Builders of small assembly machines need a compressed-air rotary table. It swings a gripper or workpiece to and fro between two set positions, mostly a quarter or half turn apart. It bolts into a cramped station and is fed through the customer's own valve and throttles. The load must stop without a knock and must not rock once stopped. Fitters must be able to reset each end position from outside with hand tools. Hoses for the gripper pass through the centre of rotation. The controller needs a 24 V signal at each end.

We machine pneumatic equipment and will build 3,000 a year. Tooling bought for this product may cost €20,000 in all, and one fitter assembles each unit at a bench.

| Need | Target or limit |
| --- | --- |
| Swing | any angle from 90 to 180° |
| Torque at 0.5 MPa | at least 4 N m |
| Free play at either end, 0.5 MPa | none up to 2 N m of reverse torque |
| Moving load | quarter turn in 0.3 s; 250 mJ to stop |
| Load on the table | 400 N down, 250 N up, 250 N sideways at its face, 8 N m tilting |
| Centre passage | 8 mm clear |
| Overall size | 230 x 95 x 75 mm |
| Mass | 2.5 kg |
| Air and surroundings | up to 0.6 MPa, unlubricated; 5 to 50 °C; no regreasing |
| Machine interface | 26 H9 register; 5 mm pin 33 mm from centre; M10 from above or M12 from below, 100 mm apart; or four M8 on top, 100 x 50 mm, with a 5 mm pin 45 mm from centre |
| Load interface | 35 H9 recess, 5 mm deep; eight M8 on a 55 mm circle; 5 mm pin at 26.5 mm |
| Air connections | G1/8 at one end, or M5 at the sides |
| Works cost | €180 |

# The design

**What has to fit in 75 mm of height**

I add a fifth for seal and bearing friction, so the drive must give about 4.8 N m in theory at 0.5 MPa. The passage asks for a hollow shaft. The harder demand is no play at the ends, because any gear drive needs backlash.

| Drive | Sized for 4.8 N m | Verdict |
| --- | --- | --- |
| One rack, 10 mm pitch radius | 35 mm bore | backlash stays loose at the ends |
| One rack, 20 mm pitch radius | 25 mm bore, but twice the stroke, a longer rack and a stop at each end; over 300 mm long | too long |
| Vane on the shaft | chamber about 25 mm high, 60 mm across | fits, but linear dampers need an extra arm, and the vane's corners are hard to seal |
| Two racks, 10 mm pitch radius | two 25 mm bores | chosen |

Each piston pushes 0.5 x 491 mm² = 245 N, and two at 10 mm give 4.9 N m. The racks face each other across the pinion, so their separating forces cancel there.

When one piston meets its stop, the other keeps pushing and closes the teeth. A reverse torque must exceed 245 N x 10 mm = 2.45 N m before the pinion can move through its backlash. That backlash is 0.1 mm, or 0.57°, which a single rack would leave loose.

**Stopping and setting with one part**

The stops must move with the chosen angle, and air cushions in the cylinder ends would not follow them. Hydraulic absorbers with threaded shells damp the load, stop it and set the angle. One turn of the M14 x 1.5 thread is 8.6° of swing.

The pistons move in opposite directions, so one always approaches the same cover. Both absorbers go there, and the unit is 203.7 mm long. With one at each end it would be 255 mm.

At 0.6 MPa the two pistons push 589 N. Over the 11 mm absorber stroke that is 6.5 J, far more than the load's 0.25 J. The absorber must therefore take at least 7 J a stroke. The mean force is 6.73 J / 11 mm = 612 N.

**Air to opposite corners**

Each port must feed the near chamber of one bore and the far chamber of the other. Outside pipes would use up the width. Instead, a 3 mm passage runs the length of the body above each bore. In the far cover, two milled channels carry the air across and pass round each other at one level. A plate with a two-loop seal closes them. Crossed drillings would need two levels and plugs.

For a quarter turn in 0.3 s, each passage carries 7.7 cm³. That is 3.6 m/s through 7.07 mm². Air at 0.6 MPa weighs about 8 kg/m³, so even ten velocity heads lose only 10 x 8 x 3.6² / 2 = 0.5 kPa, and 3 mm is enough.

**Teeth, pistons and the window between them**

The pinion has 20 teeth of module 1. At 0.6 MPa each rack carries 295 N, and the held one 612 - 295 = 317 N on average while its absorber works, on about 11 mm of tooth. Flank pressure is √(0.175 x 337 x 206,000 / (11 x 3.42)) = 570 MPa, which calls for hardened steel on both sides. Stainless 420 hardens, resists wet air and is magnetic, so it also serves as yoke for the magnets that work the end switches.

The pinion room opens a window into each bore, 13 mm either way from the middle. The pistons travel 16.6 mm each way, for 190° in all, which leaves 5° of trim at each end of a half turn. With 88 mm pistons the guide rings stay 2 mm clear of the window and the seals stay further out.

**Holding the table**

Two ball bearings stand 40.5 mm apart. The side load acts 19 mm above the upper one. At a stop one rack still drives while the other is held, so both push the pinion the same way: 295 + 317 = 612 N, 15.5 mm above the lower bearing. With the tilting moment added, and the loads in the worst direction for each bearing:

- upper: 250 x 59.5 / 40.5 + 8,000 / 40.5 + 612 x 15.5 / 40.5 = 799 N
- lower: 250 x 19 / 40.5 + 8,000 / 40.5 + 612 x 25 / 40.5 = 693 N

Their static ratings are above 6 kN and 2 kN. Twice the absorber's mean force would give 1,033 and 1,070 N. The 400 N down doesn't govern: 0.6 x 1,033 + 0.5 x 400 = 820 N. The upper 6907 takes axial load both ways. Its inner ring is clamped between table and pinion, and its outer ring between body and retainer. The pinion slides in the lower 6902, so the two bearings cannot fight over length.

**Making 3,000 a year on €20,000 of tooling**

A die-casting tool for the body could take the whole tooling budget. Milling from solid means drilling the passages 40 diameters deep. An extrusion brings the passages, switch grooves and rough bores along with the bar.

| Piece | Material | Process | What it asks of the shape |
| --- | --- | --- | --- |
| Body | aluminium 6063-T6 | extruded, milled, honed, hard anodised | lengthwise features run right through |
| Covers | aluminium 6061-T6 | milled from flat bar, anodised | channels open to the inner face |
| Table, retainer | aluminium 6061-T6 | turned, milled, anodised | bearing faces turned true to their diameters |
| Pinion | 42CrMo4 | turned, hobbed, teeth induction hardened, journals ground | a neck where the hob runs out |
| Rack pistons | stainless 420 | turned, milled, teeth cut, vacuum hardened | teeth open at both sides |
| Crossover plate | aluminium 5052-H32 | laser cut, countersunk, anodised | one thickness |
| Gaskets, crossover seal | nitrile | compression moulded | flat parts, rounded edges |

Bought parts are the bearings, U-cup seals, acetal guide rings, magnets, absorbers with nuts and seal washers, reed switches, plugs, dowel and screws.

**Order of assembly**

1. Press the lower bearing into the body.
2. Fit magnets, guide rings and one seal to each piston. Push the bare end through the bore until its groove is outside, fit the second seal there and push back. No seal crosses the window.
3. Fit dowel and upper bearing to the pinion. Gauges in the pistons' timing holes hold both racks square at mid-stroke while the pinion is lowered in by hand.
4. Fit retainer and table.
5. Fit crossover seal, plate and gaskets, then both covers.
6. Fit plugs, absorbers, seal washers and nuts. Set the angle, then the switches.

**Check against the brief**

| Need | Verdict |
| --- | --- |
| 90 to 180° | met: up to 190°, and each end adjusts to the middle from outside, with 12 and 19 mm spanners |
| 4 N m | 4.9 N m before friction; to be tested |
| No play up to 2 N m | 2.45 N m before friction; to be tested |
| 0.3 s, 250 mJ | passages suffice; an absorber rated for 7 J is still to be named, then tested with the timing |
| Table loads | bearings within their static ratings at 799 and 693 N; tilt from bearing clearance, stiffness and life to be tested |
| 8 mm passage | met: 10 mm |
| Size | met: 203.7 x 85.4 x 66 mm over absorbers and plugs, within 230 x 95 x 75 mm |
| Mass | met: 2.15 kg of 2.5 kg |
| Air, temperature, no regreasing | nitrile seals and 3 cm³ of grease for life; tightness and life to be tested |
| 24 V end signals | two reed switches; to be tested |
| Machine, load and air interfaces | met: 26 H9 register, pins at 33 and 45 mm, M10/M12 100 mm apart, M8 at 100 x 50 mm; 35 H9 recess 5 mm deep, eight M8 on 55 mm, pin at 26.5 mm; G1/8 and M5 ports; a customer who uses the side ports must plug the two G1/8 ports |
| €180, €20,000 | not costed, so parts, labour and tools must be priced before release; the extruded body, catalogue bearings and flat crossover plate help to meet both limits |

Weak spots:

- The M12 mounting threads come within 1.1 mm of the bores. Bore distortion when they are tightened needs a test. If it is too great, the threads must end at 14 mm instead of 18 mm, which leaves 2.8 mm.
- With an end set more than about 43° inward, the absorber's spanner flats enter its seal washer. The rubber lip must then close on flats as well as thread. A 90° swing about the middle needs 50°, so this stays open: a leak test must prove the lip, or the flats must start 9.1 mm further out, which keeps them clear of the washer right to the middle.
- Below 63° of swing, outside the brief, the absorber rod no longer gets its full stroke.

The gravest is still open: nothing brakes the table if the air fails, and with the axis lying an off-centre load would then swing down, perhaps onto a hand. The instructions therefore forbid that mounting unless the customer balances the load or fits a pilot-operated check valve with a hand vent at each port in use, and they tell fitters to prop the load before opening a vent or loosening an absorber's lock nut, which frees the seal washer and lets the trapped air out too. These valves and vents belong to the customer's air circuit, as the valve and throttles do, but the buyer has yet to be asked to agree. Before release, a test must still show that the trapped air holds the load and how far it sinks.

design.py (build123d, millimetres) builds the pieces and their assembly, and ends with product, the parts list, where each made piece names the folder of its shop programs. Its other words: bodies: what moves as one, the first standing still; joins: how the copies of a body hold; joints: a tree, each at 0 in the pose drawn; after: joints that move first; holds_by: the pair that keeps a setting, or hand, or load; flexible: thin and springy; stops: copies that meet at the end of a range; couples: gears, screws, belts and cables; followers: pushed along until they touch; order: each copy with the way it comes from, and how far; show: about six seconds of the product at work; stands: false if it is held, hung or bolted down; mounted: what a wall, door or bench holds; comes_out: pulls right out; carries: the load of its use; yearly: how many are made in a year; spec: the ratings, loads, sizes and flows of such a product; aside: pushed off its place meanwhile; fills: oil, gas, sand, potting or vacuum in a vessel, not drawn.

FILE: design.py
"""Pneumatic twin-rack rotary table, bore 25, with shock absorbers: 190 degrees, 4.9 N m at 0.5 MPa before friction."""
from math import acos, cos, hypot, pi, radians, sin, sqrt, tan

from build123d import *


PITCH = {2.5: 0.45, 3: 0.5, 4: 0.7, 5: 0.8, 6: 1, 8: 1.25, 12: 1.75}
# Screw heads, ISO 4762: diameter, height, key, rounding
HEADS = {4: (7, 4, 3, 0.4), 5: (8.5, 5, 4, 0.5), 6: (10, 6, 5, 0.6)}
SUNK_HEAD, SUNK_KEY, SUNK_SOCKET = 6.72, 2, 1.3  # ISO 10642 M3

# Body
LENGTH, WIDTH, HEIGHT, EDGE = 121, 80, 46, 1
BORE, BORE_Y, BORE_Z = 25, 19, 22  # cylinders
LEAD_IN, LEAD_ANGLE = 1, 30  # eases the seals into the bores
AIR, AIR_Y, AIR_Z = 3, 32.5, 37.5  # lengthwise air passages
GROOVE_D, GROOVE_MOUTH, GROOVE_Y, GROOVE_ZS = 4.3, 3.1, 37.7, (29.5, 14.5)  # for round 4 mm switches
CHANNEL_W, CHANNEL_DEPTH = 6, 2
MOUNT_X, MOUNT_D, MOUNT_BORE, MOUNT_SINK = 50, 10.5, 18, 10.5
MOUNT_M, MOUNT_THREAD = 12, 18  # tapped from below
TOP_M, TOP_Y, TOP_THREAD = 8, 25, 8
REGISTER_D, REGISTER_DEPTH = 26, 3  # H9 register in the base
SLOT_W, SLOT_L, SLOT_DEPTH = 5, 7, 5.5  # H9 slots for 5 mm locating pins
TOP_SLOT_R, TOP_SLOT_ANGLE, BASE_SLOT_R = 45, 45, 33
RELIEF_D, RELIEF_Z, ROOM_D = 50, 38, 29  # room under the upper bearing and round the pinion

# Ball bearings 6907 and 6902: bore, inner ring, outside, width, corner, height of the seat
UPPER_ID, UPPER_RING, UPPER_OD, UPPER_W, UPPER_EDGE, UPPER_Z = 35, 41, 55, 10, 0.6, 42
LOWER_ID, LOWER_RING, LOWER_OD, LOWER_W, LOWER_EDGE, LOWER_Z = 15, 19.2, 28, 7, 0.3, REGISTER_DEPTH
LOWER_SEAT, LOWER_MOUTH = LOWER_OD - 0.02, 28.8  # N7, with a lead-in: the bearing stays in the body when the pinion is lifted out
RING_GAP = 0.1

# Covers: x across, y up, z outward from the body
COVER_T, NOTCH_W = 15.5, 4.4
SET_BACK = 0.3  # above the base, so that only the body bears on the machine
COVER_M, COVER_HOLE, COVER_BORE, COVER_SINK, COVER_SCREW_L = 5, 5.3, 9.4, 5.5, 20
COVER_SCREWS = [(side * y, z) for y, z in ((14, 40.5), (31, 6)) for side in (-1, 1)]
COVER_THREAD = 11.5
PORT_D, PORT_PITCH, PORT_THREAD, PORT_Y, PORT_Z = 9.73, 0.907, 8.5, 31.5, 37.5
SIDE_M, SIDE_FROM_FACE, SIDE_THREAD = 5, 10, 7  # M5 side port
STOP_M, STOP_PITCH = 14, 1.5
BORES = [(side * BORE_Y, BORE_Z) for side in (-1, 1)]
PASSAGES = [(side * AIR_Y, AIR_Z) for side in (-1, 1)]
PORTS = [(side * PORT_Y, PORT_Z) for side in (-1, 1)]

# Gaskets, crossover plate and air channels
GASKET_T, GASKET_SEAT, GASKET_BEAD, GASKET_WEB, GASKET_EDGE = 2.5, 1.9, 2.2, 1.2, 0.5  # moulded beads on a thin web, squeezed by 24%
GASKET_BORE, GASKET_HOLE, GASKET_LOBE, GASKET_WAIST, GASKET_FILLET = 26, 4, 10, 26, 3
GASKET_PLAY = 0.4  # leaves the beads room to spread
PLATE_T, PLATE_PLAY, PLATE_M, PLATE_HOLE, PLATE_SCREW_L, PLATE_THREAD = 3, 0.2, 3, 3.4, 8, 6.5
PLATE_SINK = 7.1  # the heads lie under the face, on which a piston lands if an absorber is backed out
FAR_RECESS = GASKET_SEAT + PLATE_T
DUCT_DEPTH, FEED_D, HIGH_Z, LOW_Z, DOWN_Y = 3, 3.5, 26.5, 15, 27.5
LINKS = [[(y, z), (y / AIR_Y * 26, 29.5)] for y, z in PASSAGES]  # each port to its own bore
CROSSINGS = [[PASSAGES[0], (-23, HIGH_Z), (10.5, HIGH_Z)],  # each passage to the other bore
             [PASSAGES[1], (DOWN_Y, 31.75), (DOWN_Y, 19.5), (23, LOW_Z), (-13, LOW_Z)]]
PLATE_SCREWS = [(16.5, HIGH_Z), (-BORE_Y, LOW_Z)]
LOOPS = [[*route, screw] for route, screw in zip(CROSSINGS, PLATE_SCREWS)]  # each screw lies within the seal of its own bore's air
LOOP_R, LOOP_W, LOOP_GROOVE, TIE_Z = 3.75, 1.6, 2.5, (HIGH_Z + LOW_Z) / 2
LOOP_T, LOOP_SEAT = 2, 1.6  # squeezed by 20%

# Retainer
RING_D, RING_TOP, RING_EDGE = 77, 53.5, 0.5
RING_SOLE = HEIGHT + 0.2  # clear of the body, so that the lip clamps the bearing's outer ring
INDEXES, INDEX_D, INDEX_DEPTH = 4, 2, 0.25  # round-bottomed index notches
RING_M, RING_SCREWS, RING_PCD, RING_START, RING_SCREW_L, RING_THREAD = 4, 4, 66, 45, 10, 8
RING_HOLE, RING_BORE, RING_SINK = 4.5, 7.5, 4.3
RING_H, RING_SEAT = RING_TOP - RING_SOLE, UPPER_Z + UPPER_W - RING_SOLE

# Table
TABLE_D, TABLE_T, TABLE_TOP, TABLE_EDGE, BREAK = 75, 12, 66, 1, 0.5
RECESS_D, RECESS_DEPTH, WELL_D, WELL_DEPTH, THROUGH_D = 35, 5, 34, 11, 10  # recess H9
LOAD_M, LOAD_HOLES, LOAD_PCD = 8, 8, 55
TABLE_SLOT_R, TABLE_SLOT_ANGLE = 26.5, 22.5
TICKS, TICK_D, TICK_L, TICK_DEPTH = 72, 1.5, 3, 0.15
TABLE_M, TABLE_SCREWS, TABLE_PCD, TABLE_START, TABLE_HOLE, TABLE_SCREW_L = 6, 6, 23, 30, 6.6, 14
BOSS_D, BOSS_H, SHOULDER_D, HUB_D, JOINT_Z = 46, 1.5, 39.5, UPPER_ID - 0.02, 47  # hub and pinion head share the upper bearing's bore
HUB_Z = JOINT_Z + 0.3  # the hub ends short of the head, so that the screws clamp the inner ring between shoulder and collar
DOWEL_D, DOWEL_L, DOWEL_R, DOWEL_OUT, DOWEL_HOLE_DEPTH = 4, 8, 13.5, 3.5, 4.2  # shut in between two blind holes
DOWEL_SLIP, DOWEL_PRESS = DOWEL_D + 0.02, DOWEL_D - 0.02  # reamed in table and pinion

# Pinion and rack pistons
MODULE, TEETH, PRESSURE_ANGLE, BACKLASH = 1, 20, 20, 0.05
PITCH_R = MODULE * TEETH / 2
TIP_R, ROOT_R = PITCH_R + MODULE, PITCH_R - 1.25 * MODULE
NECK_D, STEP_D, COLLAR_T, COLLAR_FILLET, FLOAT = 16, 17, 1.5, 0.5, 0.3
HOB_D, HOB_CLEAR = 24, 1.5  # a fine-pitch hob, or a shaper cutter, runs out in the neck, wholly under the collar
GEAR_Z, GEAR_TOP = 14.5, UPPER_Z - COLLAR_T - HOB_CLEAR - HOB_D / 2
GEAR_LEAD = TIP_R - STEP_D / 2  # the teeth's lower ends are coned at 45 degrees, to slide into mesh
JOURNAL_D, HEAD_D = LOWER_ID - 0.01, UPPER_ID + 0.01  # g6, sliding in the floating bearing; k5 in the locating one
SWING = 190
TRAVEL = PITCH_R * radians(SWING / 2)  # of a piston, each way from the middle
PISTON_D, PISTON_L, RACK_L, RACK_GAPS = 24.6, 88, 58, 17
RACK_PITCH_Y, RACK_FILLET = BORE_Y - PITCH_R, 0.5
TIMING_D, TIMING_DEPTH, TIMING_Y = 2.5, 2, 8  # for the pin of a plug gauge, which holds the rack square and at mid-stroke for meshing
SEAL_FROM_END, SEAL_GROOVE_W, SEAL_GROOVE_D = 3, 3.5, 19
SEAL_W, SEAL_LIP, SEAL_SQUEEZE = 3.25, 0.8, 0.3
WEAR_FROM_END, WEAR_GROOVE_W, WEAR_GROOVE_D, WEAR_W, WEAR_D, WEAR_SPLIT = 8.5, 4, 21.9, 3.9, 24.95, 1  # groove to ISO 10766
# Two disc magnets cling rim to rim, so one shows north and one south; with the piston as their yoke, the field runs along the stroke
MAGNET_D, MAGNET_T, MAGNET_POCKET, MAGNET_Y = 10, 3, 10.6, 8

# Shock absorbers, lock nuts and plugs
ABSORBER_OUT, ABSORBER_FLATS = 51.7, 12
ROD_D, ROD_STROKE, ROD_GUIDE = 5, 11, 8
NUT_FLATS, NUT_CORNERS, NUT_H, NUT_EDGE = 19, 21.5, 7.5, 0.3
WASHER_D, WASHER_T = 23, 2  # clears the corners of a port fitting 14 across flats
WASHER_BORE, BEAD_D, BEAD_T = 16.5, 15.2, 2.5  # the seal washer's rubber
LIP_BORE, LIP_EDGE, LIP_T = 11.4, 0.6, 1.2  # free size: it closes on the thread's root (12.16) and on the flats (12) at every setting
PLUG_FLATS, PLUG_H, PLUG_L = 7, 2.7, 3.5  # the head's height takes in its gasket
FACE_X, STOP_X = LENGTH / 2 + COVER_T, PISTON_L / 2 + TRAVEL
ABSORBER_L = FACE_X + ABSORBER_OUT - STOP_X

# Reed switches: x from the window, z out of the groove
SWITCH_D, SWITCH_L, SWITCH_NOSE, SWITCH_FLAT, SWITCH_X = 4, 22, 10, 1.5, 17
RIB_L, RIB_W, RIB_H, WINDOW_L, WINDOW_W, WINDOW_DEPTH = 18, 2.8, 2.6, 2.6, 1.8, 0.2
SHEATH_D, CORE_D, WIRE_D, LEAD_STEP, LEAD_Z = 2.7, 1.1, 0.6, 5, 0.3  # a stub of the lead that runs on to the controller
SET_M, SET_L, SET_X, SET_POINT, SET_SLOT_W, SET_SLOT_DEPTH = 2.5, 4, 8, 0.8, 0.4, 0.8  # jacks the switch against the groove's lips
SWITCH_Y = GROOVE_Y + (sqrt(GROOVE_D**2 - GROOVE_MOUTH**2) - sqrt(SWITCH_D**2 - GROOVE_MOUTH**2)) / 2
SET_TIP = GROOVE_Y - SWITCH_Y - sqrt(GROOVE_D**2 - (SET_M - 2 * SET_POINT)**2) / 2

STANDING = (Align.CENTER, Align.CENTER, Align.MIN)
HANGING = (Align.CENTER, Align.CENTER, Align.MAX)


def core(d, pitch=None):
    """Tap drill of a thread."""
    return round(d - (pitch or PITCH[d]) - 0.001, 1)


def drill_depth(d, thread, pitch=None):
    """The drilled hole goes on past the thread, for the tap's lead."""
    return round(thread + 1.5 * (pitch or PITCH[d]) + 0.15, 1)


def tapped_hole(d, thread, pitch=None):
    Hole(d / 2, thread)
    Hole(core(d, pitch) / 2, drill_depth(d, thread, pitch))


def pin_slot():
    with BuildSketch(mode=Mode.PRIVATE) as slot:
        SlotOverall(SLOT_L, SLOT_W)
    return slot.sketch


def ducts(routes, width=AIR):
    with BuildSketch(mode=Mode.PRIVATE) as plan:
        for route in routes:
            for start, end in zip(route, route[1:]):
                SlotCenterPoint((Vector(start) + Vector(end)) / 2, end, width)
    return plan.sketch


def loops(width):
    """A loop round each crossing, and the tie between the two."""
    with BuildSketch(mode=Mode.PRIVATE) as plan:
        add(ducts(LOOPS, 2 * LOOP_R + width))
        add(ducts(LOOPS, 2 * LOOP_R - width), mode=Mode.SUBTRACT)
        with Locations((0, TIE_Z)):
            Rectangle(width, LOOP_R)
    return plan.sketch


def gasket_outline(grow=0):
    """A band round both bores, with a lobe round each air passage."""
    band = GASKET_BORE / 2 + GASKET_BEAD + grow
    with BuildSketch(mode=Mode.PRIVATE) as outline:
        with Locations(BORES):
            Circle(band)
        with Locations((0, BORE_Z)):
            Rectangle(2 * BORE_Y, GASKET_WAIST + 2 * grow)
        for bore, passage in zip(BORES, PASSAGES):
            SlotCenterPoint((Vector(bore) + Vector(passage)) / 2, passage, GASKET_LOBE + 2 * grow)
        hollows = [v for v in outline.vertices() if hypot(abs(v.X) - BORE_Y, v.Y - BORE_Z) < band + 1 and abs(v.Y - BORE_Z) > 1]
        fillet(hollows, GASKET_FILLET - grow)
    return outline.sketch


def body_section(bore=BORE, skim=0):
    """The extruded section; skim is stock on top and base."""
    with BuildSketch(mode=Mode.PRIVATE) as section:
        with Locations((0, HEIGHT / 2)):
            Rectangle(WIDTH, HEIGHT + 2 * skim)
        chamfer(section.vertices(), EDGE + skim)
        for side in (-1, 1):
            with Locations([(side * GROOVE_Y, z) for z in GROOVE_ZS]):
                Circle(GROOVE_D / 2, mode=Mode.SUBTRACT)
            with Locations([(side * WIDTH / 2, z) for z in GROOVE_ZS]):
                Rectangle(WIDTH - 2 * GROOVE_Y, GROOVE_MOUTH, mode=Mode.SUBTRACT)
            with Locations((side * WIDTH / 2, BORE_Z)):
                Rectangle(2 * CHANNEL_DEPTH, CHANNEL_W, mode=Mode.SUBTRACT)
        with Locations(BORES):
            Circle(bore / 2, mode=Mode.SUBTRACT)
        with Locations(PASSAGES):
            Circle(AIR / 2, mode=Mode.SUBTRACT)
    return section.sketch


def make_body():
    top = Plane.XY.offset(HEIGHT)
    with BuildPart() as body:
        with BuildSketch(Plane.YZ):
            add(body_section())
        extrude(amount=LENGTH / 2, both=True)
        for end in (FAR_END, PORT_END):
            with Locations(end), Locations(BORES):
                Cone(BORE / 2, BORE / 2 + LEAD_IN * tan(radians(LEAD_ANGLE)), LEAD_IN, align=HANGING, mode=Mode.SUBTRACT)
            with Locations(end), Locations(COVER_SCREWS):
                tapped_hole(COVER_M, COVER_THREAD)
        with Locations(top):
            for d, floor in ((UPPER_OD, UPPER_Z), (RELIEF_D, RELIEF_Z), (ROOM_D, LOWER_Z + LOWER_W), (REGISTER_D, 0)):
                Hole(d / 2, HEIGHT - floor)
            with PolarLocations(RING_PCD / 2, RING_SCREWS, RING_START):
                tapped_hole(RING_M, RING_THREAD)
            with GridLocations(2 * MOUNT_X, 2 * TOP_Y, 2, 2):
                tapped_hole(TOP_M, TOP_THREAD)
            with GridLocations(2 * MOUNT_X, 0, 2, 1):
                CounterBoreHole(MOUNT_D / 2, MOUNT_BORE / 2, MOUNT_SINK)
        with Locations((0, 0, LOWER_Z + LOWER_W)):
            CounterSinkHole(LOWER_SEAT / 2, LOWER_MOUTH / 2, LOWER_W, counter_sink_angle=90)
        with GridLocations(2 * MOUNT_X, 0, 2, 1):
            Hole(MOUNT_M / 2, MOUNT_THREAD)
        with BuildSketch(top), PolarLocations(TOP_SLOT_R, 1, TOP_SLOT_ANGLE):
            add(pin_slot())
        extrude(amount=-SLOT_DEPTH, mode=Mode.SUBTRACT)
        with BuildSketch(), Locations((BASE_SLOT_R, 0)):
            add(pin_slot())
        extrude(amount=SLOT_DEPTH, mode=Mode.SUBTRACT)
    return body.part


def cover_outline():
    with BuildSketch(mode=Mode.PRIVATE) as outline:
        with Locations((0, SET_BACK)):
            Rectangle(WIDTH, HEIGHT - SET_BACK, align=(Align.CENTER, Align.MIN))
        chamfer(outline.vertices().group_by(Axis.Y)[0], EDGE)
    return outline.sketch


def cover_blank(recess, routes):
    """What both covers share: switch notches, screw holes, gasket recess and air channels."""
    with BuildPart(mode=Mode.PRIVATE) as cover:
        with BuildSketch():
            add(cover_outline())
            with Locations([(side * WIDTH / 2, z) for z in GROOVE_ZS for side in (-1, 1)]):
                SlotCenterToCenter(WIDTH - 2 * GROOVE_Y, NOTCH_W, mode=Mode.SUBTRACT)
        extrude(amount=COVER_T)
        with Locations(Plane.XY.offset(COVER_T)), Locations(COVER_SCREWS):
            CounterBoreHole(COVER_HOLE / 2, COVER_BORE / 2, COVER_SINK)
        extrude(gasket_outline(GASKET_PLAY), recess, dir=(0, 0, 1), mode=Mode.SUBTRACT)
        extrude(ducts(routes), recess + DUCT_DEPTH, dir=(0, 0, 1), mode=Mode.SUBTRACT)
    return cover.part


def make_port_cover():
    with BuildPart() as cover:
        add(cover_blank(GASKET_SEAT, LINKS))
        with Locations(BORES):
            Hole(STOP_M / 2)
        with Locations(PASSAGES):
            Hole(FEED_D / 2, COVER_T - PORT_THREAD)
        with Locations(Plane.XY.offset(COVER_T)), Locations(PORTS):
            tapped_hole(PORT_D, PORT_THREAD, PORT_PITCH)
        with Locations(SIDE_PORTS):
            tapped_hole(SIDE_M, SIDE_THREAD)
    return cover.part


def make_far_cover():
    with BuildPart() as cover:
        add(cover_blank(FAR_RECESS, CROSSINGS))
        extrude(loops(LOOP_GROOVE), FAR_RECESS + LOOP_SEAT, dir=(0, 0, 1), mode=Mode.SUBTRACT)
        with Locations(Plane.XY.offset(FAR_RECESS)), Locations(PLATE_SCREWS):
            tapped_hole(PLATE_M, PLATE_THREAD)
    return cover.part


def make_cover_gasket():
    """Beads run along the outline and round each bore; a thin web fills the cells between them. The origin lies halfway up."""
    with BuildSketch() as cells:
        add(gasket_outline(-GASKET_BEAD))
        with Locations(BORES):
            Circle(GASKET_BORE / 2 + GASKET_BEAD, mode=Mode.SUBTRACT)
        fillet(cells.vertices(Select.LAST), GASKET_EDGE)
    with BuildPart() as gasket:
        with BuildSketch():
            add(gasket_outline())
            add(cells.sketch, mode=Mode.SUBTRACT)
            with Locations(BORES):
                Circle(GASKET_BORE / 2, mode=Mode.SUBTRACT)
        extrude(amount=GASKET_T / 2, both=True)
        fillet(gasket.faces().filter_by(Plane.XY).edges(), GASKET_EDGE)
        extrude(cells.sketch, GASKET_WEB / 2, both=True)
        with Locations(PASSAGES):
            Hole(GASKET_HOLE / 2)
    return gasket.part


def make_crossover_plate():
    with BuildPart() as plate:
        with BuildSketch():
            add(gasket_outline(GASKET_PLAY - PLATE_PLAY))
            with Locations([route[end] for route in CROSSINGS for end in (0, -1)]):
                Circle(AIR / 2, mode=Mode.SUBTRACT)
        extrude(amount=PLATE_T)
        with Locations(PLATE_SCREWS), Locations(Rot(180, 0, 0)):
            CounterSinkHole(PLATE_HOLE / 2, PLATE_SINK / 2, counter_sink_angle=90)
    return plate.part


def make_crossover_seal():
    with BuildPart() as seal:
        extrude(loops(LOOP_W), LOOP_T, dir=(0, 0, 1))
        fillet(seal.faces().filter_by(Plane.XY).edges(), GASKET_EDGE)
    return seal.part


def make_retainer():
    with BuildPart() as ring:
        Cylinder(RING_D / 2, RING_H, align=STANDING)
        chamfer(ring.edges().sort_by(Axis.Z)[-1], RING_EDGE)
        Hole(RELIEF_D / 2)
        Hole(UPPER_OD / 2, RING_SEAT)
        with Locations((0, 0, RING_H)), PolarLocations(RING_PCD / 2, RING_SCREWS, RING_START):
            CounterBoreHole(RING_HOLE / 2, RING_BORE / 2, RING_SINK)
        with PolarLocations((RING_D + INDEX_D) / 2 - INDEX_DEPTH, INDEXES):
            Hole(INDEX_D / 2)
    return ring.part


def make_table():
    """Its origin is the middle of the top face."""
    with BuildPart() as table:
        Cylinder(TABLE_D / 2, TABLE_T, align=HANGING)
        chamfer(table.edges().sort_by(Axis.Z)[0], BREAK)
        Cylinder(BOSS_D / 2, TABLE_T + BOSS_H, align=HANGING)
        Cylinder(SHOULDER_D / 2, TABLE_TOP - UPPER_Z - UPPER_W, align=HANGING)
        Cylinder(HUB_D / 2, TABLE_TOP - HUB_Z, align=HANGING)
        chamfer(table.edges().sort_by(Axis.Z)[0], BREAK)
        Hole(RECESS_D / 2, RECESS_DEPTH)
        chamfer(table.edges().group_by(Axis.Z)[-1], TABLE_EDGE)
        Hole(WELL_D / 2, WELL_DEPTH)
        with Locations((0, 0, -WELL_DEPTH)):
            CounterSinkHole(THROUGH_D / 2, THROUGH_D / 2 + BREAK, counter_sink_angle=90)
        with PolarLocations(LOAD_PCD / 2, LOAD_HOLES):
            Hole(LOAD_M / 2)
        with PolarLocations(TABLE_PCD / 2, TABLE_SCREWS, TABLE_START):
            Hole(TABLE_HOLE / 2)
        with Locations((DOWEL_R, 0, HUB_Z - TABLE_TOP)):
            Hole(DOWEL_SLIP / 2, DOWEL_HOLE_DEPTH)
        with BuildSketch(), PolarLocations(TABLE_SLOT_R, 1, TABLE_SLOT_ANGLE):
            add(pin_slot())
        extrude(amount=-SLOT_DEPTH, mode=Mode.SUBTRACT)
        with Locations((0, 0, -TABLE_T)), PolarLocations((TABLE_D + TICK_D) / 2 - TICK_DEPTH, TICKS):
            Hole(TICK_D / 2, TICK_L)
    return table.part


def pinion_tooth():
    """One involute tooth, pointing along x."""
    base = PITCH_R * cos(radians(PRESSURE_ANGLE))
    involute = lambda r: tan(acos(base / r)) - acos(base / r)
    half = (pi * MODULE / 2 - BACKLASH) / (2 * PITCH_R) + involute(PITCH_R)
    radii = [base + (TIP_R - base) * (step / 5) ** 1.5 for step in range(6)]
    flank = [(r * cos(half - involute(r)), r * sin(half - involute(r))) for r in radii]
    with BuildSketch(mode=Mode.PRIVATE) as tooth:
        with BuildLine():
            Line((0, 0), flank[0])
            Spline(flank)
            mirror(about=Plane.XZ)
            ThreePointArc(flank[-1], (TIP_R, 0), (flank[-1][0], -flank[-1][1]))
        make_face()
    return tooth.sketch


def make_pinion():
    """It stands at its height in the body. The dowel lies over a tooth, and points to the far end at mid-stroke."""
    with BuildPart() as pinion:
        for d, low, high in ((JOURNAL_D, LOWER_Z, LOWER_Z + LOWER_W + FLOAT), (STEP_D, LOWER_Z + LOWER_W + FLOAT, BORE_Z), (NECK_D, BORE_Z, UPPER_Z),
                             (SHOULDER_D, UPPER_Z - COLLAR_T, UPPER_Z), (HEAD_D, UPPER_Z, JOINT_Z)):
            with Locations((0, 0, low)):
                Cylinder(d / 2, high - low, align=STANDING)
        ends = pinion.edges().sort_by(Axis.Z)
        chamfer([ends[0], ends[-1]], BREAK)
        fillet(pinion.edges().filter_by_position(Axis.Z, UPPER_Z, UPPER_Z + 0.1).sort_by(SortBy.LENGTH)[0], COLLAR_FILLET)
        with BuildSketch(Plane.XY.offset(GEAR_Z)):
            Circle(ROOT_R)
            with PolarLocations(0, TEETH):
                add(pinion_tooth())
        extrude(amount=GEAR_TOP - GEAR_Z)
        with BuildSketch(Plane.XZ), Locations((STEP_D / 2, GEAR_Z)):
            Polygon((0, 0), (2 * GEAR_LEAD, 0), (2 * GEAR_LEAD, 2 * GEAR_LEAD), align=None)
        revolve(mode=Mode.SUBTRACT)
        Hole(THROUGH_D / 2)
        with Locations((0, 0, JOINT_Z)):
            with PolarLocations(TABLE_PCD / 2, TABLE_SCREWS, TABLE_START):
                Hole(TABLE_M / 2, JOINT_Z - UPPER_Z + COLLAR_T)
            with Locations((DOWEL_R, 0)):
                Hole(DOWEL_PRESS / 2, DOWEL_L - DOWEL_OUT)
    return pinion.part


def make_rack_piston():
    """It lies along x, with its teeth toward +y."""
    tip, depth, slope = RACK_PITCH_Y + MODULE, 2.25 * MODULE, tan(radians(PRESSURE_ANGLE))
    with BuildPart() as piston:
        Cylinder(PISTON_D / 2, PISTON_L, rotation=(0, 90, 0))
        chamfer(piston.edges().filter_by(GeomType.CIRCLE), BREAK)
        for from_end, width, d in ((SEAL_FROM_END, SEAL_GROOVE_W, SEAL_GROOVE_D), (WEAR_FROM_END, WEAR_GROOVE_W, WEAR_GROOVE_D)):
            with BuildSketch(), Locations((0, d / 2)), GridLocations(PISTON_L - 2 * from_end - width, 0, 2, 1):
                Rectangle(width, PISTON_D, align=(Align.CENTER, Align.MIN))
            revolve(axis=Axis.X, mode=Mode.SUBTRACT)
        with BuildSketch(), Locations((0, tip)):
            RectangleRounded(RACK_L, PISTON_D, RACK_FILLET, align=(Align.CENTER, Align.MIN))
            with GridLocations(pi * MODULE, 0, RACK_GAPS, 1):
                mouth = pi * MODULE / 2 + BACKLASH + 2 * MODULE * slope
                root = mouth - 2 * depth * slope
                Polygon((-root / 2, -depth), (root / 2, -depth), (mouth / 2, 0), (-mouth / 2, 0), align=None)
        extrude(amount=PISTON_D, both=True, mode=Mode.SUBTRACT)
        with BuildSketch(Plane.XZ.offset(MAGNET_Y)):
            SlotCenterToCenter(MAGNET_D, MAGNET_POCKET)
        extrude(amount=PISTON_D, mode=Mode.SUBTRACT)
        fillet(piston.faces().filter_by(Plane.XZ).sort_by(Axis.Y)[0].edges(), RACK_FILLET)
        with Locations([Pos(end * PISTON_L / 2, TIMING_Y) * Rot(0, end * 90, 0) for end in (-1, 1)]):
            Hole(TIMING_D / 2, TIMING_DEPTH)
    return piston.part


def make_ring(bore, outside, width, edge=0):
    """Bearing rings and seal washers."""
    with BuildPart() as ring:
        Cylinder(outside / 2, width, align=STANDING)
        Hole(bore / 2)
        if edge:
            chamfer(ring.edges().filter_by(GeomType.CIRCLE), edge)
    return ring.part


def make_piston_seal():
    """U-cup with free lips, which point along z."""
    inner, outer = SEAL_GROOVE_D / 2, BORE / 2
    with BuildPart() as seal:
        with BuildSketch(Plane.XZ):
            Polygon((inner, 0), (PISTON_D / 2, 0), (outer + SEAL_SQUEEZE, SEAL_W), (outer + SEAL_SQUEEZE - SEAL_LIP, SEAL_W),
                    ((inner + outer) / 2, SEAL_W / 2), (inner - SEAL_SQUEEZE + SEAL_LIP, SEAL_W), (inner - SEAL_SQUEEZE, SEAL_W), align=None)
        revolve()
    return seal.part


def make_wear_ring():
    with BuildPart() as ring:
        add(make_ring(WEAR_GROOVE_D, WEAR_D, WEAR_W))
        Box(WEAR_D, WEAR_SPLIT, WEAR_W, align=(Align.MIN, Align.CENTER, Align.MIN), mode=Mode.SUBTRACT)
    return ring.part


def make_pin(d, length, edge):
    """Dowel, magnet and absorber rod."""
    with BuildPart() as pin:
        Cylinder(d / 2, length, align=STANDING)
        chamfer(pin.edges().filter_by(GeomType.CIRCLE), edge)
    return pin.part


def make_screw(d, length):
    """Socket screw; the origin lies under the head."""
    head_d, head_h, key, edge = HEADS[d]
    with BuildPart() as screw:
        Cylinder(head_d / 2, head_h, align=STANDING)
        fillet(screw.edges().sort_by(Axis.Z)[-1], edge)
        Cylinder(d / 2, length, align=HANGING)
        chamfer(screw.edges().sort_by(Axis.Z)[0], d / 10)
        with BuildSketch(Plane.XY.offset(head_h)):
            RegularPolygon(key / 2, 6, major_radius=False)
        extrude(amount=-0.55 * head_h, mode=Mode.SUBTRACT)
    return screw.part


def make_plate_screw():
    """Countersunk; the origin lies on top of the head."""
    with BuildPart() as screw:
        Cylinder(PLATE_M / 2, PLATE_SCREW_L, align=HANGING)
        chamfer(screw.edges().sort_by(Axis.Z)[0], PLATE_M / 10)
        Cone(PLATE_M / 2, SUNK_HEAD / 2, (SUNK_HEAD - PLATE_M) / 2, align=HANGING)
        with BuildSketch():
            RegularPolygon(SUNK_KEY / 2, 6, major_radius=False)
        extrude(amount=-SUNK_SOCKET, mode=Mode.SUBTRACT)
    return screw.part


def make_absorber():
    """The shell, from its stop face outward; its flats lie at the thread's root, where the seal washer's lip bears."""
    with BuildPart() as shell:
        add(make_pin(STOP_M, ABSORBER_L, BREAK))
        Hole(ROD_D / 2 + 0.02, ROD_STROKE + ROD_GUIDE + 1)
        with Locations((0, 0, ABSORBER_L)), GridLocations(0, ABSORBER_FLATS + STOP_M, 1, 2):
            Box(STOP_M, STOP_M, ABSORBER_OUT - WASHER_T - NUT_H, align=HANGING, mode=Mode.SUBTRACT)
    return shell.part


def make_washer_lip():
    """Drawn free. The nut shuts the rubber in and flattens its bead, which drives the lip into the thread and onto the flats."""
    half = ((LIP_BORE, LIP_EDGE), (STOP_M, LIP_T), (BEAD_D, BEAD_T), (WASHER_BORE, LIP_T))
    with BuildPart() as lip:
        with BuildSketch(Plane.XZ):
            Polygon(*[(d / 2, (WASHER_T - side * t) / 2) for side in (1, -1) for d, t in half[::side]], align=None)
        revolve()
    return lip.part


def make_lock_nut():
    with BuildPart() as nut:
        with BuildSketch():
            RegularPolygon(NUT_FLATS / 2, 6, major_radius=False, rotation=90)
            Circle(NUT_CORNERS / 2, mode=Mode.INTERSECT)
            Circle(STOP_M / 2, mode=Mode.SUBTRACT)
        extrude(amount=NUT_H)
        chamfer(nut.faces().sort_by(Axis.Z)[-1].outer_wire().edges(), NUT_EDGE)
    return nut.part


def make_side_plug():
    with BuildPart() as plug:
        with BuildSketch():
            RegularPolygon(PLUG_FLATS / 2, 6, major_radius=False, rotation=90)
        extrude(amount=PLUG_H)
        Cylinder(SIDE_M / 2, PLUG_L, align=HANGING)
    return plug.part


def make_switch():
    tail = SWITCH_NOSE - SWITCH_L
    with BuildPart() as switch:
        with BuildSketch(Plane.YZ.offset(tail)):
            Circle(SWITCH_D / 2)
        extrude(amount=SWITCH_L)
        split(bisect_by=Plane.XY.offset(SWITCH_FLAT), keep=Keep.BOTTOM)
        with Locations((tail + RIB_L / 2, 0)):
            Box(RIB_L, RIB_W, RIB_H, align=STANDING)
        with Locations((0, 0, RIB_H)):
            Box(WINDOW_L, WINDOW_W, WINDOW_DEPTH, align=HANGING, mode=Mode.SUBTRACT)
        with Locations((SET_X, 0)):
            Hole(SET_M / 2)
        for steps, (d, cores) in enumerate(((SHEATH_D, 1), (CORE_D, 2), (WIRE_D, 2)), 1):
            with BuildSketch(Plane.YZ.offset(tail)), Locations((0, LEAD_Z)), GridLocations(SHEATH_D / 2, 0, cores, 1):
                Circle(d / 2)
            extrude(amount=-steps * LEAD_STEP)
    return switch.part


def make_set_screw():
    """Slotted; it stands on its tip."""
    with BuildPart() as screw:
        Cylinder(SET_M / 2, SET_L, align=STANDING)
        chamfer(screw.edges().sort_by(Axis.Z)[0], SET_POINT)
        with Locations((0, 0, SET_L)):
            Box(SET_M + 1, SET_SLOT_W, SET_SLOT_DEPTH, rotation=(0, 0, 45), align=HANGING, mode=Mode.SUBTRACT)
    return screw.part


FAR_END = Plane((LENGTH / 2, 0, 0), x_dir=(0, 1, 0), z_dir=(1, 0, 0)).location
PORT_END = Rot(0, 0, 180) * FAR_END
SIDE_PORTS = [Pos(side * WIDTH / 2, PORT_Z, COVER_T - SIDE_FROM_FACE) * Rot(0, side * 90, 0) for side in (1, -1)]

if __name__ == "__main__":
    pistons = [Rot(0, 0, turn) * Pos(0, -BORE_Y, BORE_Z) for turn in (0, 180)]
    heads = [piston * Rot(0, side * 90, 0) * Pos(0, 0, PISTON_L / 2) for piston in pistons for side in (-1, 1)]
    stops = [PORT_END * Pos(side * BORE_Y, BORE_Z) for side in (1, -1)]
    switches = [Pos(side * SWITCH_X, -SWITCH_Y, z) * Rot(90, 0, 0) for side, z in zip((-1, 1), GROOVE_ZS)]
    magnets = [piston * Plane.XZ.offset(MAGNET_Y).location * at for piston in pistons for at in GridLocations(MAGNET_D, 0, 2, 1)]
    gasket, piston, seal, wear_ring = make_cover_gasket(), make_rack_piston(), make_piston_seal(), make_wear_ring()
    cover_screw, table_screw = make_screw(COVER_M, COVER_SCREW_L), make_screw(TABLE_M, TABLE_SCREW_L)
    ring_screw, plate_screw = make_screw(RING_M, RING_SCREW_L), make_plate_screw()
    assembly = Compound(children=[
        Pos() * make_body(),  # Body-1
        PORT_END * make_port_cover(),  # Port cover-1
        FAR_END * make_far_cover(),  # Far cover-1
        *[end * Pos(0, 0, GASKET_SEAT / 2) * gasket for end in (PORT_END, FAR_END)],  # Cover gasket
        FAR_END * Pos(0, 0, GASKET_SEAT) * make_crossover_plate(),  # Crossover plate-1
        FAR_END * Pos(0, 0, FAR_RECESS + (LOOP_SEAT - LOOP_T) / 2) * make_crossover_seal(),  # Crossover seal-1
        *[FAR_END * Pos(y, z, GASKET_SEAT + (PLATE_SINK - SUNK_HEAD) / 2) * Rot(180, 0, 0) * plate_screw for y, z in PLATE_SCREWS],  # Plate screw
        *[end * Pos(y, z, COVER_T - COVER_SINK) * cover_screw for end in (PORT_END, FAR_END) for y, z in COVER_SCREWS],  # Cover screw
        *[place * piston for place in pistons],  # Rack piston
        *[head * Pos(0, 0, -SEAL_FROM_END - SEAL_GROOVE_W) * seal for head in heads],  # Piston seal
        *[head * Pos(0, 0, -WEAR_FROM_END - (WEAR_GROOVE_W + WEAR_W) / 2) * wear_ring for head in heads],  # Wear ring
        *[place * make_pin(MAGNET_D, MAGNET_T, 0.2) for place in magnets],  # Magnet
        Pos() * make_pinion(),  # Pinion-1
        Pos(DOWEL_R, 0, JOINT_Z + DOWEL_OUT - DOWEL_L) * make_pin(DOWEL_D, DOWEL_L, 0.4),  # Dowel-1
        Pos(0, 0, LOWER_Z) * make_ring(LOWER_ID, LOWER_RING, LOWER_W, LOWER_EDGE),  # Lower bearing inner ring-1
        Pos(0, 0, LOWER_Z) * make_ring(LOWER_RING + RING_GAP, LOWER_OD, LOWER_W, LOWER_EDGE),  # Lower bearing outer ring-1
        Pos(0, 0, UPPER_Z) * make_ring(UPPER_ID, UPPER_RING, UPPER_W, UPPER_EDGE),  # Upper bearing inner ring-1
        Pos(0, 0, UPPER_Z) * make_ring(UPPER_RING + RING_GAP, UPPER_OD, UPPER_W, UPPER_EDGE),  # Upper bearing outer ring-1
        Pos(0, 0, RING_SOLE) * make_retainer(),  # Bearing retainer-1
        *[Pos(0, 0, RING_TOP - RING_SINK) * at * ring_screw for at in PolarLocations(RING_PCD / 2, RING_SCREWS, RING_START)],  # Retainer screw
        Pos(0, 0, TABLE_TOP) * make_table(),  # Table-1
        *[Pos(0, 0, TABLE_TOP - WELL_DEPTH) * at * table_screw for at in PolarLocations(TABLE_PCD / 2, TABLE_SCREWS, TABLE_START, rotate=False)],  # Table screw
        *[stop * Pos(0, 0, STOP_X - LENGTH / 2) * make_absorber() for stop in stops],  # Shock absorber
        *[stop * Pos(0, 0, STOP_X - LENGTH / 2 - ROD_STROKE) * make_pin(ROD_D, ROD_STROKE + ROD_GUIDE, 0.3) for stop in stops],  # Absorber rod
        *[stop * Pos(0, 0, COVER_T) * make_ring(WASHER_BORE, WASHER_D, WASHER_T) for stop in stops],  # Seal washer
        *[stop * Pos(0, 0, COVER_T) * make_washer_lip() for stop in stops],  # Seal washer lip
        *[stop * Pos(0, 0, COVER_T + WASHER_T) * make_lock_nut() for stop in stops],  # Lock nut
        *[PORT_END * port * make_side_plug() for port in SIDE_PORTS],  # Side plug
        *[place * make_switch() for place in switches],  # Reed switch
        *[place * Pos(SET_X, 0, SET_TIP) * make_set_screw() for place in switches],  # Switch screw
    ])


def copies(name, *numbers):
    return [f"{name}-{n}" for n in numbers]


def thread(male, d, pitch, start, end):
    return {"male": male, "d": d, "pitch": pitch, "from": start, "to": end}


def piston_copies(n):
    return [f"Rack piston-{n}", *[copy for name in ("Magnet", "Wear ring", "Piston seal") for copy in copies(name, 2 * n - 1, 2 * n)]]


SIDES = ((1, "A", -1), (2, "B", 1))  # number of the copy, port, side of the body
UP, PORT_WAY, FAR_WAY = [0, 0, 1], [-1, 0, 0], [1, 0, 0]
SETTING = 360 * TRAVEL / STOP_PITCH  # degrees of an absorber that bring its end of the swing to the middle
PUSH_THROUGH = (LENGTH - PISTON_L) / 2 + SEAL_FROM_END + SEAL_GROOVE_W  # brings one seal groove out of the body
ABSORBER = "hydraulic shock absorber M14x1.5, stroke 11, spring return"
SEAL_WASHER = "thread seal washer M14, steel with bonded NBR lip"
UPPER_BEARING = "deep groove ball bearing 6907 ZZ, 35 x 55 x 10"
LOWER_BEARING = "deep groove ball bearing 6902 2RS C3, 15 x 28 x 7"
PISTON_AREA, BAR = pi * BORE**2 / 4, 6

product = {
    "name": "Pneumatic rack and pinion rotary table",
    "yearly": 3000,
    "pieces": {
        "Body": {"folder": "body", "material": "aluminium 6063-T6", "finish": "#b4b4b4 anodised aluminium"},
        "Port cover": {"folder": "port_cover", "material": "aluminium 6061-T6", "finish": "#8a8a8a anodised aluminium",
                       "threads": [*[thread(False, STOP_M, STOP_PITCH, [y, z, GASKET_SEAT], [y, z, COVER_T]) for y, z in BORES],
                                   *[thread(False, PORT_D, PORT_PITCH, [y, z, COVER_T], [y, z, COVER_T - PORT_THREAD]) for y, z in PORTS]]},
        "Far cover": {"folder": "far_cover", "material": "aluminium 6061-T6", "finish": "#8a8a8a anodised aluminium"},
        "Table": {"folder": "table", "material": "aluminium 6061-T6", "finish": "#8a8a8a anodised aluminium"},
        "Bearing retainer": {"folder": "retainer", "material": "aluminium 6061-T6", "finish": "#b4b4b4 anodised aluminium"},
        "Pinion": {"folder": "pinion", "material": "alloy steel 42CrMo4", "finish": "steel"},
        "Rack piston": {"folder": "rack_piston", "material": "stainless steel 420", "finish": "stainless steel"},
        "Crossover plate": {"folder": "crossover_plate", "material": "aluminium 5052-H32", "finish": "anodised aluminium"},
        "Crossover seal": {"folder": "crossover_seal", "material": "rubber NBR", "finish": "black rubber"},
        "Cover gasket": {"folder": "cover_gasket", "material": "rubber NBR", "finish": "black rubber"},
        "Piston seal": {"bought": "pneumatic U-cup piston seal 25 x 19 x 3.25, NBR", "material": "rubber NBR", "finish": "black rubber"},
        "Wear ring": {"bought": "split piston guide ring 25 x 21.9 x 3.9", "material": "acetal (POM)", "finish": "white plastic", "flexible": True},
        "Magnet": {"bought": "MAGNET 10x3", "material": "magnet NdFeB", "finish": "nickel"},
        "Dowel": {"bought": "ISO2338 4x8"},
        "Lower bearing inner ring": {"bought": LOWER_BEARING, "material": "bearing steel 100Cr6", "finish": "steel", "grams": 5},
        "Lower bearing outer ring": {"bought": LOWER_BEARING, "material": "bearing steel 100Cr6", "finish": "steel", "grams": 11},
        "Upper bearing inner ring": {"bought": UPPER_BEARING, "material": "bearing steel 100Cr6", "finish": "steel", "grams": 24},
        "Upper bearing outer ring": {"bought": UPPER_BEARING, "material": "bearing steel 100Cr6", "finish": "steel", "grams": 50},
        "Cover screw": {"bought": "ISO4762 M5x20", "finish": "stainless steel"},
        "Table screw": {"bought": "ISO4762 M6x14", "finish": "stainless steel"},
        "Retainer screw": {"bought": "ISO4762 M4x10", "finish": "stainless steel"},
        "Plate screw": {"bought": "ISO10642 M3x8", "finish": "stainless steel"},
        "Shock absorber": {"bought": ABSORBER, "material": "steel", "finish": "#c4c6dc zinc steel", "grams": 62,
                           "threads": [thread(True, STOP_M, STOP_PITCH, [0, 0, 0], [0, 0, ABSORBER_L])]},
        "Absorber rod": {"bought": ABSORBER, "material": "steel", "finish": "chrome", "grams": 3},
        "Seal washer": {"bought": SEAL_WASHER, "material": "steel", "finish": "#8a8a8a zinc steel"},
        "Seal washer lip": {"bought": SEAL_WASHER, "material": "rubber NBR", "finish": "black rubber"},
        "Lock nut": {"bought": "hexagon nut M14x1.5, 19 across flats", "material": "steel", "finish": "#8a8a8a zinc steel",
                     "threads": [thread(False, STOP_M, STOP_PITCH, [0, 0, 0], [0, 0, NUT_H])]},
        "Side plug": {"bought": "blanking plug M5 with NBR gasket", "material": "brass", "finish": "#8a8a8a nickel",
                      "threads": [thread(True, SIDE_M, PITCH[SIDE_M], [0, 0, 0], [0, 0, -PLUG_L])]},
        "Reed switch": {"bought": "reed switch for 4 mm round groove, 24 V 40 mA, with indicator and two-core lead", "material": "PBT-GF30",
                        "finish": "#707070 plastic", "threads": [thread(False, SET_M, PITCH[SET_M], [SET_X, 0, SWITCH_FLAT], [SET_X, 0, -SWITCH_D / 2])]},
        "Switch screw": {"bought": "slotted set screw M2.5x4", "material": "steel", "finish": "zinc steel",
                         "threads": [thread(True, SET_M, PITCH[SET_M], [0, 0, 0], [0, 0, SET_L])]},
    },
    "bodies": {
        "frame": ["Body-1"],
        "table": ["Table-1", "Pinion-1", "Dowel-1", "Lower bearing inner ring-1", "Upper bearing inner ring-1", *copies("Table screw", *range(1, 7))],
        **{f"piston {port}": piston_copies(n) for n, port, _ in SIDES},
        **{f"{body} {port}": [f"{piece}-{n}"] for n, port, _ in SIDES
           for body, piece in (("absorber", "Shock absorber"), ("rod", "Absorber rod"), ("nut", "Lock nut"))},
    },
    "joins": [  # the screws of covers, plate, retainer (1 N m, evenly) and table (2.5 N m, crosswise) also have thread locker
        ["Dowel-1", "Pinion-1", "press"],
        ["Upper bearing inner ring-1", "Pinion-1", "press"],
        ["Lower bearing outer ring-1", "Body-1", "press"],
        *[[magnet, f"Rack piston-{n}", "glue"] for n, _, _ in SIDES for magnet in copies("Magnet", 2 * n - 1, 2 * n)],
    ],
    "joints": [
        {"name": "swing", "type": "hinge", "on": "frame", "moves": "table", "at": [0, 0, HEIGHT], "axis": UP, "range": [-SWING / 2, SWING / 2]},
        *[joint for n, port, side in SIDES for at in [[-FACE_X, side * BORE_Y, BORE_Z]] for joint in (
            {"name": f"stroke {port}", "type": "slide", "on": "frame", "moves": f"piston {port}", "at": [0, side * BORE_Y, BORE_Z], "axis": FAR_WAY,
             "range": [-TRAVEL, TRAVEL]},
            {"name": f"set {port}", "type": "screw", "on": "frame", "moves": f"absorber {port}", "at": at, "axis": FAR_WAY, "pitch": STOP_PITCH,
             "range": [0, SETTING], "after": {f"lock {port}": SETTING}, "holds_by": [f"Lock nut-{n}", f"Seal washer-{n}"]},
            {"name": f"lock {port}", "type": "screw", "on": f"absorber {port}", "moves": f"nut {port}", "at": at, "axis": PORT_WAY, "pitch": STOP_PITCH,
             "range": [0, 360 * (ABSORBER_OUT - WASHER_T) / STOP_PITCH], "comes_out": True},
            {"name": f"cushion {port}", "type": "slide", "on": f"absorber {port}", "moves": f"rod {port}", "at": at, "axis": PORT_WAY,
             "range": [0, ROD_STROKE]})],
    ],
    "couples": [{"follows": f"stroke {port}", "drive": "swing", "ratio": -side * radians(PITCH_R), "between": [f"Rack piston-{n}", "Pinion-1"]}
                for n, port, side in SIDES],
    "followers": [{"joint": f"cushion {port}", "between": [f"Absorber rod-{n}", f"Rack piston-{n}"], "toward": -1} for n, port, _ in SIDES],
    "stops": [{"joint": "swing", "at": side * SWING / 2, "between": [f"Rack piston-{n}", f"Shock absorber-{n}"]} for n, _, side in SIDES],
    "order": [
        {"put": ["Body-1"]},
        {"put": ["Lower bearing outer ring-1", "Lower bearing inner ring-1"], "from": UP, "travel": 50},
        *[step for n, port, side in SIDES for step in (
            {"group": f"piston {port}", "steps": [
                {"put": [f"Rack piston-{n}"]},
                *[{"put": [magnet], "from": [0, side, 0], "travel": 10} for magnet in copies("Magnet", 2 * n - 1, 2 * n)],
                {"put": [f"Wear ring-{2 * n}"], "from": [-side, 0, 0], "travel": 20},
                *[{"put": [f"{ring}-{2 * n - 1}"], "from": [side, 0, 0], "travel": 20} for ring in ("Wear ring", "Piston seal")]]},
            # The bare head leads and gets its seal outside the other end: both seals go in heel first, and neither reaches the pinion room
            {"put": [f"@piston {port}"], "from": [side, 0, 0], "travel": 110},
            {"put": [f"Piston seal-{2 * n}"], "from": [-side, 0, 0], "travel": 35,
             "aside": {copy: [-side * PUSH_THROUGH, 0, 0] for copy in piston_copies(n)[:-1]}})],
        {"group": "shaft", "steps": [{"put": ["Pinion-1"]}, {"put": ["Dowel-1"], "from": UP, "travel": 12},
                                     {"put": ["Upper bearing outer ring-1", "Upper bearing inner ring-1"], "from": UP, "travel": 15}]},
        {"put": ["@shaft"], "from": UP, "travel": 50},  # by hand, while plug gauges in the bores hold the racks by their timing holes
        {"put": ["Bearing retainer-1"], "from": UP, "travel": 15},
        {"put": copies("Retainer screw", 1, 2, 3, 4), "from": UP, "travel": 20},
        {"put": ["Table-1"], "from": UP, "travel": 15},
        {"put": copies("Table screw", *range(1, 7)), "from": UP, "travel": 30},
        {"group": "far end", "steps": [
            {"put": ["Far cover-1"]},
            *[{"put": put, "from": PORT_WAY, "travel": 15}
              for put in (["Crossover seal-1"], ["Crossover plate-1"], copies("Plate screw", 1, 2), ["Cover gasket-2"])]]},
        {"put": ["@far end"], "from": FAR_WAY, "travel": 20},
        {"put": copies("Cover screw", 5, 6, 7, 8), "from": FAR_WAY, "travel": 30},
        {"group": "port end", "steps": [{"put": ["Port cover-1"]}, {"put": ["Cover gasket-1"], "from": FAR_WAY, "travel": 15}]},
        {"put": ["@port end"], "from": PORT_WAY, "travel": 20},
        {"put": copies("Cover screw", 1, 2, 3, 4), "from": PORT_WAY, "travel": 30},
        *[step for n, _, side in SIDES for step in (
            {"put": [f"Side plug-{n}"], "from": [0, side, 0], "travel": 10},
            {"put": [f"Shock absorber-{n}", f"Absorber rod-{n}"], "from": PORT_WAY, "travel": 35},
            {"put": [f"Seal washer-{n}", f"Seal washer lip-{n}"], "from": PORT_WAY, "travel": 55},
            {"put": [f"Lock nut-{n}"], "from": PORT_WAY, "travel": 55})],
        {"put": copies("Reed switch", 1, 2), "from": PORT_WAY, "travel": 110},
        {"put": copies("Switch screw", 1, 2), "from": [0, -1, 0], "travel": 10},
    ],
    "show": [{"move": {"swing": SWING / 2}, "seconds": 1.5}, {"move": {"swing": -SWING / 2}, "seconds": 3}, {"move": {"swing": 0}, "seconds": 1.5}],
    "carries": [{"on": ["Table-1"], "newtons": 451}],
    "fills": [{"in": "Body-1", "of": "lithium grease", "litres": 0.003}],  # for life, on teeth, lower journal, bores and seals
    "mounted": ["Body-1"],
    "stands": False,
    "spec": {
        "size": [LENGTH + 2 * COVER_T + ABSORBER_OUT, WIDTH + 2 * PLUG_H, TABLE_TOP],
        "grams": 2146,
        "mates": [*[["Port cover-1", "G1/8 port", [-FACE_X, y, z], PORT_WAY] for y, z in PORTS],
                  ["Table-1", "PCD 55"], ["Table-1", "M8"], ["Body-1", "M12"], ["Body-1", "M8"]],
        "work": [{"drive": "stroke A", "by": "fluid", "out": "swing", "travel": SWING, "newtons": 4600, "rated": round(2 * 0.5 * PISTON_AREA)}],
        "loads": [{"in": "Body-1", "bar": BAR}, {"joint": "swing", "newton_metres": round(2 * BAR / 10 * PISTON_AREA * PITCH_R / 1000, 1)},
                  {"on": "Table-1", "newtons": 314, "way": [0, 1, 0], "at": [0, 0, TABLE_TOP]},
                  {"on": "Table-1", "newtons": 296, "way": UP, "at": [LOAD_PCD / 2, 0, TABLE_TOP]},
                  {"on": "Table-1", "newtons": 353, "way": [0, 0, -1], "at": [LOAD_PCD / 2, 0, TABLE_TOP]}],  # tilts it by 9.7 N m
        "flows": [{"of": "air", "bar": BAR, "in": [2 - FACE_X, side * PORT_Y, PORT_Z], "out": [end * (PISTON_L / 2 + 3), -end * side * BORE_Y, BORE_Z], "bore": 2.5}
                  for _, _, side in SIDES for end in (-1, 1)],
        "volts": 24,
    },
}
